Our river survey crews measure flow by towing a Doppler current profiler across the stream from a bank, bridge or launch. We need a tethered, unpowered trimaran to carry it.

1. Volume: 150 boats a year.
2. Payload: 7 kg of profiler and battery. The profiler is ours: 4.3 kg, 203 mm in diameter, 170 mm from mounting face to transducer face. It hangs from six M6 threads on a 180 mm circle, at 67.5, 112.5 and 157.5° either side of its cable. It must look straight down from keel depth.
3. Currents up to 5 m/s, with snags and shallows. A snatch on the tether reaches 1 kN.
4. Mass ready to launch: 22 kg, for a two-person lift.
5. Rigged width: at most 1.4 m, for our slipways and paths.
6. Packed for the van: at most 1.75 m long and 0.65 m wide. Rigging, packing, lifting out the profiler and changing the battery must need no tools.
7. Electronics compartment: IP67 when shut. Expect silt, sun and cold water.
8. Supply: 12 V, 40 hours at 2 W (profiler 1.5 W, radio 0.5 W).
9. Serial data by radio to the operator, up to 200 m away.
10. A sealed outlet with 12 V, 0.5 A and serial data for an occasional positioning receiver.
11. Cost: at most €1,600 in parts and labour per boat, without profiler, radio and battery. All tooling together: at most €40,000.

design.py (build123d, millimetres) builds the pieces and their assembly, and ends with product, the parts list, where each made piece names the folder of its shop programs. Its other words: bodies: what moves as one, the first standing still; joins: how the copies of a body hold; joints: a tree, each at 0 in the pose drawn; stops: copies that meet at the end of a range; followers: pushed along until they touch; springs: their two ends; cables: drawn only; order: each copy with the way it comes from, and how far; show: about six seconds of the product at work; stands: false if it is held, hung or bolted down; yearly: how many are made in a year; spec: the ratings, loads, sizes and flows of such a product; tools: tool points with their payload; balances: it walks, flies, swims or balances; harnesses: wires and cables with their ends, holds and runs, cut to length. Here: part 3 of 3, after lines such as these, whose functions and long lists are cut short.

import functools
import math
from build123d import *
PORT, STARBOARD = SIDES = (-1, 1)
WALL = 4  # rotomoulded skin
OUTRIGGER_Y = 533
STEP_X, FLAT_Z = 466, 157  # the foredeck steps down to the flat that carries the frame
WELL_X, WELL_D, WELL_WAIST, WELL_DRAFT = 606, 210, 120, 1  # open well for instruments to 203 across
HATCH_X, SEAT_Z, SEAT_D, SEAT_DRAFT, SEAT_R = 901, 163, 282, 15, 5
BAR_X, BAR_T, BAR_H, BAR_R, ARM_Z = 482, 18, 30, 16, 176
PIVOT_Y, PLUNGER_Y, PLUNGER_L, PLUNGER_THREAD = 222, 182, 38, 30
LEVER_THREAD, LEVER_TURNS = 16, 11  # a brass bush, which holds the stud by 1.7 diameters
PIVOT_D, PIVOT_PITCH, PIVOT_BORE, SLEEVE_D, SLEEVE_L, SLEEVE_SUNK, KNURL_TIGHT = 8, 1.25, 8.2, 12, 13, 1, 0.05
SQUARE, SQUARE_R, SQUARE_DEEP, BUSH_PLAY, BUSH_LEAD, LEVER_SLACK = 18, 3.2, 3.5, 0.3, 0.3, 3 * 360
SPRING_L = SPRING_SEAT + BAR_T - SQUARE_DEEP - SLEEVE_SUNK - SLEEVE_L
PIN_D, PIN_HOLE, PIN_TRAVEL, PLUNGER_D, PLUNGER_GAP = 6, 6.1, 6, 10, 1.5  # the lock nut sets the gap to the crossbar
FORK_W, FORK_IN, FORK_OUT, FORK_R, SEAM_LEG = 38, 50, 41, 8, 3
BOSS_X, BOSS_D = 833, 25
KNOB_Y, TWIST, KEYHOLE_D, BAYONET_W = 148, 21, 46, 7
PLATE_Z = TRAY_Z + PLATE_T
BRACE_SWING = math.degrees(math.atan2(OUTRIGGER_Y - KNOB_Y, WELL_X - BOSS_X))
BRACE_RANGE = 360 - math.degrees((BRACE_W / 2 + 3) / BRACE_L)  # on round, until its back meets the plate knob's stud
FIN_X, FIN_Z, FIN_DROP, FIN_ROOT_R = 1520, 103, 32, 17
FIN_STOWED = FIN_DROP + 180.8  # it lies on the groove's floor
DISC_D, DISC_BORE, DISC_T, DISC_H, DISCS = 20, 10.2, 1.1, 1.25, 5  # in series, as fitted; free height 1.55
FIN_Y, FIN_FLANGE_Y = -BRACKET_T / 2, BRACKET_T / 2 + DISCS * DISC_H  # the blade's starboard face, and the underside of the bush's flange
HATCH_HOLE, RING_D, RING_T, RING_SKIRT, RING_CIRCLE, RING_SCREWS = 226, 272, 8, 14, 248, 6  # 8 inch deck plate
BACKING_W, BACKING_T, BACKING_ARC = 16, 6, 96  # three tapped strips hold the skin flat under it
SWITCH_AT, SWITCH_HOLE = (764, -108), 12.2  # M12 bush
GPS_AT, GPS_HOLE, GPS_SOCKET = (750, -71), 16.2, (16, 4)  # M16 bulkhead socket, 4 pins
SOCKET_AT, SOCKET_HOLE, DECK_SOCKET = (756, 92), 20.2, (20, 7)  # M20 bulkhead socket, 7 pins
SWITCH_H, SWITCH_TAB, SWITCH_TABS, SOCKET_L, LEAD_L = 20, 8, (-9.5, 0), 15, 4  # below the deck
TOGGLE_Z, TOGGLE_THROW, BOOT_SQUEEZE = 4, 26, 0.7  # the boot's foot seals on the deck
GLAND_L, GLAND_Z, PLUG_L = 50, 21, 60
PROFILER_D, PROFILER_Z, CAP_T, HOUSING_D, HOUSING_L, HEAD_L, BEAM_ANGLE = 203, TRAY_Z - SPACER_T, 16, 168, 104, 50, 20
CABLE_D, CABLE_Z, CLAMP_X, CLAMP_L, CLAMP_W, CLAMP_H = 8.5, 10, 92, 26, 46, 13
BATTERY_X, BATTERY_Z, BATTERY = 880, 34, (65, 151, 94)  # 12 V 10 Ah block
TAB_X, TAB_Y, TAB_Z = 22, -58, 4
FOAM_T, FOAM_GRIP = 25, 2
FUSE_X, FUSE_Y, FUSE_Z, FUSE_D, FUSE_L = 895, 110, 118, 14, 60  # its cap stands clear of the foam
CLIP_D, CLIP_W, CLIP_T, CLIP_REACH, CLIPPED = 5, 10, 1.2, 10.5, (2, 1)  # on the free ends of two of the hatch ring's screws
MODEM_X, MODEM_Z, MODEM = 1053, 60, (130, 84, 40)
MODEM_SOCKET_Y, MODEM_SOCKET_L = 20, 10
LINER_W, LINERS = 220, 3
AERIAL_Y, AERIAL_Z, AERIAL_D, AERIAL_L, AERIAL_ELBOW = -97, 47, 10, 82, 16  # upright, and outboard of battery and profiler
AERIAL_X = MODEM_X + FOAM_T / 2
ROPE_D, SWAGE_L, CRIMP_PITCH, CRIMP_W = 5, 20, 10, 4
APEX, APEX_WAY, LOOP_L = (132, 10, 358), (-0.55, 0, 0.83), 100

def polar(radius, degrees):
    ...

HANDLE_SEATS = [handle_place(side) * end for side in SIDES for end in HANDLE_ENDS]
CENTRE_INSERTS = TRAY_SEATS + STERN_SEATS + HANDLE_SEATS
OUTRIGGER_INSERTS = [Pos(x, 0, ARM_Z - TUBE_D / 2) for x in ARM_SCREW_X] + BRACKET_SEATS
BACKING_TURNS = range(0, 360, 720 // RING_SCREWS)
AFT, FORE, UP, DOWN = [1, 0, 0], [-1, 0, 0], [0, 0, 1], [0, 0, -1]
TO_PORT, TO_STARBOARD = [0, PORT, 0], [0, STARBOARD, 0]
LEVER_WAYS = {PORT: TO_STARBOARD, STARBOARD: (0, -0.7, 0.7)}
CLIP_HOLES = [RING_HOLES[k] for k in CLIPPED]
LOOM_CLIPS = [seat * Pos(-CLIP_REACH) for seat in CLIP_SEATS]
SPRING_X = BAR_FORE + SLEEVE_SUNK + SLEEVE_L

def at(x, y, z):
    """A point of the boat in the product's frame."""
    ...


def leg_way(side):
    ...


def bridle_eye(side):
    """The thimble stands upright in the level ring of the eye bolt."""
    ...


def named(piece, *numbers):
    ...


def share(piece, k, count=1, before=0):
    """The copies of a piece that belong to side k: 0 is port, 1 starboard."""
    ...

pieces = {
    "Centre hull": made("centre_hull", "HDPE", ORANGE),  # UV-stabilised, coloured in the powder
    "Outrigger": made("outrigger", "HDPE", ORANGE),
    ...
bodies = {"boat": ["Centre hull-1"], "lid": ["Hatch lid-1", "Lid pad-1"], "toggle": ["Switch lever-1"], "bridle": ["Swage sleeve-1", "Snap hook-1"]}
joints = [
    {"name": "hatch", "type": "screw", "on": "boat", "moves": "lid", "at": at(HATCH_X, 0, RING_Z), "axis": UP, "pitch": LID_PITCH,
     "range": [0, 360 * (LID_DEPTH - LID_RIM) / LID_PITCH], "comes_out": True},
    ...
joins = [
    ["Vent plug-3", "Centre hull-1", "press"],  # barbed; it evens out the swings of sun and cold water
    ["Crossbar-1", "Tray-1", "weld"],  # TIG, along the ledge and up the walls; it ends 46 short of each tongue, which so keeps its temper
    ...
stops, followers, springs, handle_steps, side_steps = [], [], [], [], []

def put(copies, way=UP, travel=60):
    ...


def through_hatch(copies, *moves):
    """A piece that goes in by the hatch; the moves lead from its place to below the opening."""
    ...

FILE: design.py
for k, (s, side) in enumerate(zip(SIDES, ("port", "starboard"))):
    n, tube, hull_inserts = k + 1, f"{side.capitalize()} arm-1", share("Insert", k, len(OUTRIGGER_INSERTS), len(CENTRE_INSERTS))
    pivot, brace_pivot = at(BAR_X, s * PIVOT_Y, ARM_Z), at(BOSS_X, s * OUTRIGGER_Y, PLATE_Z)
    bodies |= {
        f"{side} arm": [tube, *hull_inserts, *share("Arm screw", k, 3), *share("Hull screw", k, 3, 4), *share("Lock washer", k, 3, 4),
                        *share("Disc spring", k, DISCS), f"Tray nut-{2 + n}",
                        *[f"{piece}-{n}" for piece in ("Outrigger", "Vent plug", "Fork", "Fork dowel", "Pivot stud", "Brace boss", "Brace washer", "Plunger body", "Plunger nut",
                                                       "Crush sleeve", "Eye saddle", "Eye bolt", "Eye washer", "Eye nut", "Bridle eye",
                                                       "Fin bracket", "Fin bush", "Fin washer", "Fin screw", "Lock nut", "Stop screw", "Stop nut")]],
        f"{side} bush": [f"Clamp bush-{n}"],
        f"{side} lever": [f"Clamp lever-{n}"], f"{side} plunger": [f"Plunger pin-{n}"], f"{side} brace": [f"Brace-{n}"],
        f"{side} plate knob": [f"Knob-{n}"], f"{side} arm knob": [f"Knob-{n + 2}"], f"{side} fin": [f"Fin-{n}"],
    }
    slackened = {f"{side} plate knob": 360, f"{side} arm knob": 360}
    joints += [
        {"name": f"{side} fold", "type": "hinge", "on": "boat", "moves": f"{side} arm", "at": pivot, "axis": [-s, 0, 0], "range": [0, 90],
         "after": {**slackened, f"{side} brace": BRACE_SWING, f"{side} lever": LEVER_SLACK, f"{side} plunger": PIN_TRAVEL}, "holds_by": [f"Clamp bush-{n}", "Crossbar-1"]},
        {"name": f"{side} lever", "type": "screw", "on": f"{side} arm", "moves": f"{side} lever", "at": pivot, "axis": AFT, "pitch": PIVOT_PITCH,
         "range": [0, LEVER_TURNS * 360], "comes_out": True},
        {"name": f"{side} bush", "type": "slide", "on": f"{side} arm", "moves": f"{side} bush", "at": pivot, "axis": AFT, "range": [0, LEVER_TURNS * PIVOT_PITCH], "comes_out": True},
        {"name": f"{side} plunger", "type": "slide", "on": f"{side} arm", "moves": f"{side} plunger", "at": at(BAR_X - FORK_W / 2, s * PLUNGER_Y, ARM_Z),
         "axis": FORE, "range": [0, PIN_TRAVEL]},
        {"name": f"{side} plate knob", "type": "screw", "on": "boat", "moves": f"{side} plate knob", "at": at(WELL_X, s * KNOB_Y, PLATE_Z), "axis": UP, "pitch": 1,
         "range": [0, 8 * 360], "comes_out": True},
        {"name": f"{side} arm knob", "type": "screw", "on": f"{side} arm", "moves": f"{side} arm knob", "at": brace_pivot, "axis": UP, "pitch": 1,
         "range": [0, 13 * 360], "comes_out": True},
        {"name": f"{side} brace", "type": "hinge", "on": f"{side} arm", "moves": f"{side} brace", "at": brace_pivot, "axis": [0, 0, s], "range": [0, BRACE_RANGE],
         "after": slackened | ({f"{side} lever": 45} if LEVER_WAYS[s][2] > 0 else {}),  # a raised lever bars only the last few degrees
         "holds_by": [f"Knob-{n + 2}", f"Brace-{n}"]},
        {"name": f"{side} fin", "type": "hinge", "on": f"{side} arm", "moves": f"{side} fin", "at": at(FIN_X, s * OUTRIGGER_Y + FIN_Y, FIN_Z), "axis": [0, -1, 0],
         "range": [0, FIN_STOWED], "holds_by": [f"Fin bracket-{n}", f"Fin-{n}"]},
    ]
    followers += [{"joint": f"{side} bush", "between": [f"Clamp bush-{n}", f"Clamp lever-{n}"], "toward": 1}]
    springs += [{"copy": f"Bush spring-{n}", "from": ["boat", at(SPRING_X, s * PIVOT_Y, ARM_Z)], "to": [f"{side} bush", at(SPRING_X + SPRING_L, s * PIVOT_Y, ARM_Z)]}]
    stops += [
        {"joint": f"{side} fold", "at": 0, "between": [f"Fork-{n}", "Crossbar-1"]},
        {"joint": f"{side} fold", "at": 90, "between": [f"Fork-{n}", "Crossbar-1"]},
        *[{"joint": f"{side} brace", "at": end, "between": [f"Brace-{n}", f"Knob-{n}"]} for end in (0, BRACE_RANGE)],
        {"joint": f"{side} fin", "at": 0, "between": [f"Fin-{n}", f"Stop screw-{n}"]},
        {"joint": f"{side} fin", "at": FIN_STOWED, "between": [f"Fin-{n}", f"Outrigger-{n}"]},
    ]
    joins += [
        [f"Fork dowel-{n}", f"Fork-{n}", "press"],  # driven in before welding
        [f"Fork-{n}", tube, "weld"], [f"Brace boss-{n}", tube, "weld"],  # TIG, all round; a jig pin through the tube locates the boss
        [f"Pivot sleeve-{n}", "Crossbar-1", "press"], [f"Tray nut-{n}", "Tray-1", "press"], [f"Crush sleeve-{n}", tube, "press"],  # knurled, and pressed in after anodising
        [f"Pivot stud-{n}", f"Fork-{n}", "press"], [f"Tray nut-{2 + n}", f"Brace boss-{n}", "press"],  # likewise; a worn one is driven out
        [f"Vent plug-{n}", f"Outrigger-{n}", "press"],  # barbed, in the hole that the mould's vent leaves
        [f"Bridle eye-{n}", f"Eye bolt-{n}", "linked"],  # the thimble swings in its eye as the rope leads it
    ]
    side_steps += [
        {"group": f"{side} arm", "steps": [
            {"put": [tube]}, put([f"Fork-{n}"], (0, -s, 0)), put([f"Fork dowel-{n}"], DOWN), put([f"Brace boss-{n}"]),
            put([f"Tray nut-{2 + n}"], DOWN), put([f"Crush sleeve-{n}"], AFT), put([f"Eye saddle-{n}"], FORE), put([f"Eye bolt-{n}"], FORE),
            put([f"Eye washer-{n}"], AFT), put([f"Eye nut-{n}"], AFT)]},
        put([f"@{side} arm"], (0, s, 0), 100), put([f"Pivot stud-{n}"], FORE),
        put([f"Bush spring-{n}"], AFT), put([f"Clamp bush-{n}"], AFT), put([f"Clamp lever-{n}"], AFT),
        {"group": f"{side} plunger", "steps": [{"put": [f"Plunger body-{n}", f"Plunger pin-{n}"]}, put([f"Plunger nut-{n}"], AFT)]},
        put([f"@{side} plunger"], FORE),
        {"group": f"{side} outrigger", "steps": [
            {"put": hull_inserts}, {"put": [f"Outrigger-{n}"], "in_place": "poured"}, put([f"Vent plug-{n}"]),
            put([f"Fin bracket-{n}"]), put(share("Lock washer", k, 3, 4)), put(share("Hull screw", k, 3, 4)),
            {"group": f"{side} fin bush", "steps": [{"put": [f"Fin bush-{n}"]}, *[put([disc], TO_PORT) for disc in share("Disc spring", k, DISCS)[::-1]]]},
            put([f"Fin-{n}"], AFT), put([f"@{side} fin bush"], TO_STARBOARD),
            *[put([f"{piece}-{n}"], TO_PORT) for piece in ("Stop screw", "Fin washer", "Fin screw")], put([f"Lock nut-{n}", f"Stop nut-{n}"], TO_STARBOARD)]},
        put([f"@{side} outrigger"], DOWN), put(share("Arm screw", k, 3)),  # at 1.2 N m they clamp the tube into its seat, with 60 MPa in its wall
    ]
    outward = list(Plane(HANDLE_SEATS[2 * k]).z_dir)
    handle_steps += [put(copies, outward) for copies in (share("Wide washer", k, 2, 4), [f"Handle-{n}"], share("Handle sleeve", k, 2),
                                                         share("Wide washer", k, 2, 8), share("Lock washer", k, 2, 10), share("Handle screw", k, 2))]

order = [
    # each hull's inserts are bolted into its mould, and the powder is poured and fused round them: the skin shuts them in on all sides
    {"put": share("Insert", 0, len(CENTRE_INSERTS))}, {"put": ["Centre hull-1"], "in_place": "poured"},
    put(["Vent plug-3"]),
    through_hatch(["Switch-1", "Switch lever-1"], (0, 0, -13), (2.5, 0, -7), (0, 0, -20), (HATCH_X - SWITCH_AT[0], -SWITCH_AT[1], 0)),
    put(["GPS seal-1", "Socket seal-1"]), put(["Switch boot-1", "GPS socket-1", "Profiler socket-1"]),
    through_hatch(["Socket plate-1"], (0, 0, -30), Vector(HATCH_X, 0) - (Vector(GPS_AT) + Vector(SOCKET_AT)) / 2),
    *[through_hatch([copy], (0, 0, -30), (HATCH_X - x, -y, 0)) for copy, (x, y) in (("GPS nut-1", GPS_AT), ("Socket nut-1", SOCKET_AT))],
    put(["Socket cap-1"]),
    *[through_hatch([f"Modem liner-{k + 1}"], (HATCH_X - MODEM_X - (k + 0.5) * FOAM_T, 0, 0)) for k in reversed(range(LINERS))],
    through_hatch(["Aerial-1"], (HATCH_X - AERIAL_X, 0, 0), (0, -AERIAL_Y, 0)),
    through_hatch(["Modem-1"], (HATCH_X - MODEM_X - MODEM[0] / 2, 0, 0)),
    *[through_hatch([f"Battery chock-{k + 1}"], (HATCH_X - BATTERY_X - end * (MODEM_X - BATTERY_X + BATTERY[0] / 2) / 2, 0, 2)) for k, end in enumerate(SIDES)],
    put(["Hatch gasket-1"]), put(["Hatch ring-1"]),
    *[step for k, turn in enumerate(BACKING_TURNS) for step in (  # each strip is held up while its two screws go in
        through_hatch([f"Backing strip-{k + 1}"], (0, 0, -25), (*polar(-polar(RING_CIRCLE / 2, BACKING_ARC / 2)[0], turn), 0)),
        *[put([f"Ring screw-{n}", f"Screw seal-{n}"]) for n in (2 * k or RING_SCREWS, 2 * k + 1)])],
    *[through_hatch([f"{piece}-{k + 1}"], (0, 0, -25), (-x, -y, 0)) for k, (x, y) in enumerate(CLIP_HOLES) for piece in ("Loom clip", "Ring washer", "Ring nut")],
    *[through_hatch([f"Battery block-{k + 1}"], (0, -s * 70, 4), (0, -s * 15, 25)) for k, s in enumerate((PORT, PORT, STARBOARD, STARBOARD))],
    {"group": "fuse", "steps": [{"put": ["Fuse holder-1"]}, put(["Fuse-1"], AFT), put(["Fuse cap-1"], AFT)]},
    through_hatch(["@fuse"], (60, 0, 0), (0, FUSE_Y, 0)),
    *handle_steps,
    {"group": "frame", "steps": [{"put": ["Tray-1"]}, put(["Crossbar-1"], FORE), put(named("Pivot sleeve", 1, 2), FORE), put(named("Set screw", 1, 2)),
                                 put(named("Tray nut", 1, 2), DOWN)]},
    put(["@frame"]), put(share("Wide washer", 0, 4)), put(share("Lock washer", 0, 4)), put(share("Hull screw", 0, 4)),
    *side_steps,
    {"group": "instrument", "steps": [
        {"put": ["Profiler cap-1", "Profiler housing-1", *share("Transducer", 0, 4)]},
        put(["Profiler plug-1"]), put(["Plate spacer-1"]), put(["Instrument plate-1"]), put(share("Washer", 0, 6)), put(share("Profiler screw", 0, 6))]},
    put(["@instrument"], UP, 230),
    put(["Deck plug-1"]), put(["Strain clamp-1"]), put(named("Clamp screw", 1, 2)),
    put(named("Brace washer", 1, 2)), put(named("Brace", 1, 2)), put(share("Knob", 0, 4)),
    {"group": "battery", "steps": [{"put": ["Battery-1"]}, {"put": ["Battery strap-1"], "in_place": "tied"}]},
    {"group": "lid", "steps": [{"put": ["Hatch lid-1"]}, put(["Lid pad-1"], DOWN)]},
    put(["@battery"], UP, 180), put(["Hatch seal-1"]), put(["@lid"]),
    {"put": named("Bridle eye", 1, 2), "in_place": "opened"},  # each thimble is sprung over its eye, then the rope is rove and swaged
    *[put([copy], APEX_WAY) for copy in bodies["bridle"]],
]


def bridle_half(s, side):
    """Points of the rope from an arm's eye up through the sleeve to the side of the loop."""
    way, up, across = leg_way(s), Vector(APEX_WAY).normalized(), Vector(0, s, 0)
    eye, apex = bridle_eye(s).position + way * 2 * SWAGE_L, Vector(at(*APEX)) + across * ROPE_D / 2
    leg = (apex - eye).normalized()
    return [[f"{side} arm", eye, way], ["bridle", apex - (up + leg) * 25, leg], ["bridle", apex, up], ["bridle", apex + up * 2 * SWAGE_L, up],
            ["bridle", apex + up * (LOOP_L - 16) + across * 12, up]]


bridle = {"d": ROPE_D, "finish": "white plastic", "through": [  # coated wire rope
    *bridle_half(PORT, "port"),
    ["bridle", Vector(at(*APEX)) + Vector(APEX_WAY).normalized() * LOOP_L, TO_STARBOARD],
    *[[body, point, -way] for body, point, way in bridle_half(STARBOARD, "starboard")[::-1]]]}


def wire_end(copy, by, point, out, **more):
    return {"on": copy, "by": by, "at": at(*point), "out": out, **more}


def inline_plug(side, pins, out, mate):
    """A keyed, latching pair under the hatch; its housings pass through the sockets' holes and nuts."""
    return {"by": f"Micro-Fit 2x{(pins + 1) // 2}", "at": at(818, side * 35, 95), "out": [0, out, 0], "row": AFT, "mates": mate}


def pigtail(name, copy, side, spot, thread, leads):
    """A deck socket's own leads, crimped into their housing on the bench."""
    z, pins = FLAT_Z - SOCKET_L - LEAD_L, len(leads)
    exits = {str(k + 1): at(*Vector(*spot, z) + polar(thread / 2 - 4, 360 / pins * k)) for k in range(pins)}
    return {"name": f"{name} pigtail", "after": "@fuse",
            "ends": {"socket": wire_end(copy, "lead", (*spot, z), DOWN, pins=exits), "plug": inline_plug(side, pins, side, f"Loom.{name.lower()}")},
            "runs": [{"via": ["socket", 125, at(785, side * 88, 97), "plug"], "cover": "twisted"}],
            "wires": [[net, f"socket.{k + 1}", f"plug.{k + 1}", f"AWG{20 if k < 2 else 24} {colour}", amps] for k, (net, colour, amps) in enumerate(leads)]}


# One rail: 12 V from the 10 Ah battery, through the 4 A fuse and the deck switch, which is the only stop. It is charged with the lid off.
# Profiler 0.13 A: loom, profiler socket, deck cable. Modem 0.04 A: loom, M12 plug. Positioning receiver 0.5 A: loom, capped socket.
# The profiler's first serial port goes to the modem, its second to the positioning socket. No motors, and no wire crosses a joint.
TABS_Z, MODEM_FACE, MODEM_MID = BATTERY_Z + BATTERY[2] + TAB_Z, MODEM_X - MODEM_SOCKET_L, MODEM_Z + MODEM[2] / 2
PROFILER_PINS = [("+12V", "red", 0.13), ("GND", "black", 0.13), ("TXD", "white", 0.01), ("RXD", "green", 0.01), ("COM", "blue", 0.01),
                 ("GPS_TXD", "orange", 0.01), ("GPS_RXD", "brown", 0.01)]
GPS_PINS = [("+12V", "red", 0.5), ("GND", "black", 0.5), *PROFILER_PINS[5:]]
harnesses = [
    pigtail("GPS", "GPS socket-1", PORT, GPS_AT, GPS_SOCKET[0], GPS_PINS),
    pigtail("Deck", "Profiler socket-1", STARBOARD, SOCKET_AT, DECK_SOCKET[0], PROFILER_PINS),

    {"name": "Loom", "after": "@fuse",  # tinned copper
     "ends": {
         "plus": wire_end("Battery-1", "spade 4.8", (BATTERY_X + TAB_X, TAB_Y, TABS_Z), TO_STARBOARD, after="@battery", keyed="red sleeve"),
         "minus": wire_end("Battery-1", "spade 4.8", (BATTERY_X - TAB_X, TAB_Y, TABS_Z), TO_STARBOARD, after="@battery", keyed="black sleeve"),
         "fuse_in": wire_end("Fuse cap-1", "lead", (FUSE_X + FUSE_L / 2, -FUSE_Y, FUSE_Z), AFT),
         "fuse_out": wire_end("Fuse holder-1", "lead", (FUSE_X - FUSE_L / 2, -FUSE_Y, FUSE_Z), FORE),
         **{name: wire_end("Switch-1", "spade 6.3", (SWITCH_AT[0] + x, SWITCH_AT[1], FLAT_Z - WALL - SWITCH_H - SWITCH_TAB), DOWN)
            for name, x in zip(("switch_out", "switch_in"), SWITCH_TABS)},
         "rail": {"by": "splice", "at": at(758, -25, 110), "along": [0.3, 1, 0.4]},
         "ground": {"by": "splice", "at": at(772, 5, 124), "along": [0.5, 1, 0.7]},
         "gps": inline_plug(PORT, len(GPS_PINS), STARBOARD, "GPS pigtail.plug"),
         "deck": inline_plug(STARBOARD, len(PROFILER_PINS), PORT, "Deck pigtail.plug"),
         "modem": wire_end("Modem-1", "M12 8", (MODEM_FACE, MODEM_SOCKET_Y, MODEM_MID), FORE)},
     "holds": {
         "port": {"at": at(752, -52, 105), "along": TO_STARBOARD},
         "starboard": {"at": at(787, 30, 140), "along": [0.6, 1, 0.5]},
         **{f"clip{k + 1}": {"by": f"Loom clip-{k + 1}", "at": (clip * Pos(0, 0, CLIP_D / 2 + CLIP_T)).position, "along": Plane(clip).y_dir}
            for k, clip in enumerate(LOOM_CLIPS)}},
     "runs": [
         ["plus", 150, at(935, -36, 132), at(956, -80, 122), "fuse_in"],
         ["fuse_out", 115, at(800, -110, 100), "switch_in"],
         ["switch_out", 65, "port"], ["gps", 105, at(795, -10, 88), at(768, -25, 90), "port"],
         ["minus", 150, at(835, -30, 128), at(790, -70, 108), "port"],
         {"via": ["port", 29, "rail", 37, "ground", 34, "starboard", 34, "clip1"], "cover": "tape"},
         {"via": ["deck", 80, at(800, 6, 108), "starboard"], "cover": "twisted"},
         {"via": ["clip1", 125, at(843, 98, 146), "clip2", 170, at(950, 75, 118), "modem"], "cover": "yellow sleeve"}],
     "wires": [
         ["BAT", "plus.1", "fuse_in.1", "AWG18 red", 0.7], ["FUSED", "fuse_out.1", "switch_in.1", "AWG18 red", 0.7],
         ["+12V", "switch_out.1", "rail.1", "AWG18 red", 0.7], ["GND", "minus.1", "ground.1", "AWG18 black", 0.7],
         *[[net, f"{splice}.1", f"{load}.{pin}", f"AWG20 {colour}", amps] for load, amps in (("gps", 0.5), ("deck", 0.13), ("modem", 0.04))
           for net, splice, pin, colour in (("+12V", "rail", 1, "red"), ("GND", "ground", 2, "black"))],
         *[[net, f"deck.{pin}", to, f"AWG24 {colour}", amps]
           for pin, (net, colour, amps), to in zip(range(3, 8), PROFILER_PINS[2:], ("modem.3", "modem.4", "modem.5", "gps.3", "gps.4"))]]},
    {"name": "Aerial lead", "after": "Modem-1",
     "ends": {"modem": wire_end("Modem-1", "SMA", (MODEM_FACE, -MODEM_SOCKET_Y, MODEM_MID), FORE),
              "aerial": wire_end("Aerial-1", "lead", (AERIAL_X - AERIAL_ELBOW, AERIAL_Y, AERIAL_Z + AERIAL_D), FORE)},
     "runs": [["modem", 150, at(990, -60, 80), "aerial"]],
     "cables": [{"kind": "coax RG174", "d": 2.8, "from": "modem", "to": "aerial"}]},
    {"name": "Deck cable", "after": "Deck plug-1",  # M17 and M23 stand for the wet-mate plug and the M20 deck plug
     "ends": {"profiler": wire_end("Profiler cap-1", "M17 7", (WELL_X + PLUG_L, 0, PROFILER_Z + CABLE_Z), AFT, drawn="Profiler plug-1"),
              "deck": wire_end("Profiler socket-1", "M23 7", (SOCKET_AT[0], SOCKET_AT[1] - GLAND_L, FLAT_Z + 4 + GLAND_Z), TO_PORT, drawn="Deck plug-1")},
     "holds": {"clamp": {"by": "Strain clamp-1", "at": at(WELL_X + CLAMP_X, 0, PROFILER_Z + CABLE_Z), "along": AFT, "after": "Strain clamp-1"}},
     # the loop lies loose on the hatch, and is lifted aside to open it
     "runs": [["profiler", 32, "clamp", 470, at(752, -22, 181), at(778, -80, 179), at(794, -128, 178), at(830, -150, 179), at(856, -112, 179),
               at(838, -55, 181), at(802, -18, 186), at(768, 4, 188), "deck"]],
     "cables": [{"kind": "7x0.5 twisted neoprene cable", "d": CABLE_D, "from": "profiler", "to": "deck",
                 "cores": [[net, str(k + 1), str(k + 1), colour, amps] for k, (net, colour, amps) in enumerate(PROFILER_PINS)]}]},
]


def both(**values):
    return {f"{side} {name.replace('_', ' ')}": value for side in ("port", "starboard") for name, value in values.items()}


product = {
    "name": "Trimaran river survey boat",
    "yearly": 150,
    "pieces": pieces,
    "bodies": bodies,
    "joins": joins,
    "joints": joints,
    "stops": stops,
    "followers": followers,
    "springs": springs,
    "tools": [{"on": "Instrument plate-1", "at": at(WELL_X, 0, PLATE_Z), "payload_kg": 7}],
    "order": order,
    "harnesses": harnesses,
    "cables": [bridle],
    "balances": True,  # it floats
    "stands": False,  # at work the water carries it and the tether holds it; ashore it lies on its keels
    "spec": {
        "grams": 22000,
        "size": [None, 1254, None], "volts": 12, "watts": 2, "run_hours": 40, "ip": 67,  # of the centre hull, with its lid shut
        "loads": [{"on": f"Eye bolt-{k + 1}", "newtons": 710, "way": [-1, -s, 0]} for k, s in enumerate(SIDES)]},  # a snatch of 1 kN, along the bridle's legs
    "show": [
        {"move": {"bridle.turn": 14, "port fin": 45}, "seconds": 0.7},
        {"move": {"bridle.turn": -14, "port fin": 0, "starboard fin": 45}, "seconds": 0.9},
        {"move": {"bridle.turn": 0, "starboard fin": 0}, "seconds": 0.6},
        {"move": both(fin=FIN_STOWED, plate_knob=360, arm_knob=360, lever=LEVER_SLACK) | {"hatch": 360, "switch": TOGGLE_THROW}, "seconds": 1.1},
        {"move": both(brace=BRACE_SWING, plunger=PIN_TRAVEL), "seconds": 0.8},
        {"move": both(fold=90), "seconds": 1.1},
        {"move": both(lever=0, arm_knob=0), "seconds": 0.5},
        {"move": both(lever=LEVER_SLACK, arm_knob=360), "seconds": 0.5},
        {"move": both(fold=0), "seconds": 1},
        {"move": both(brace=0, plunger=0, fin=0) | {"hatch": 0}, "seconds": 1},
        {"move": both(plate_knob=0, arm_knob=0, lever=0) | {"switch": 0}, "seconds": 0.4},
    ],
}
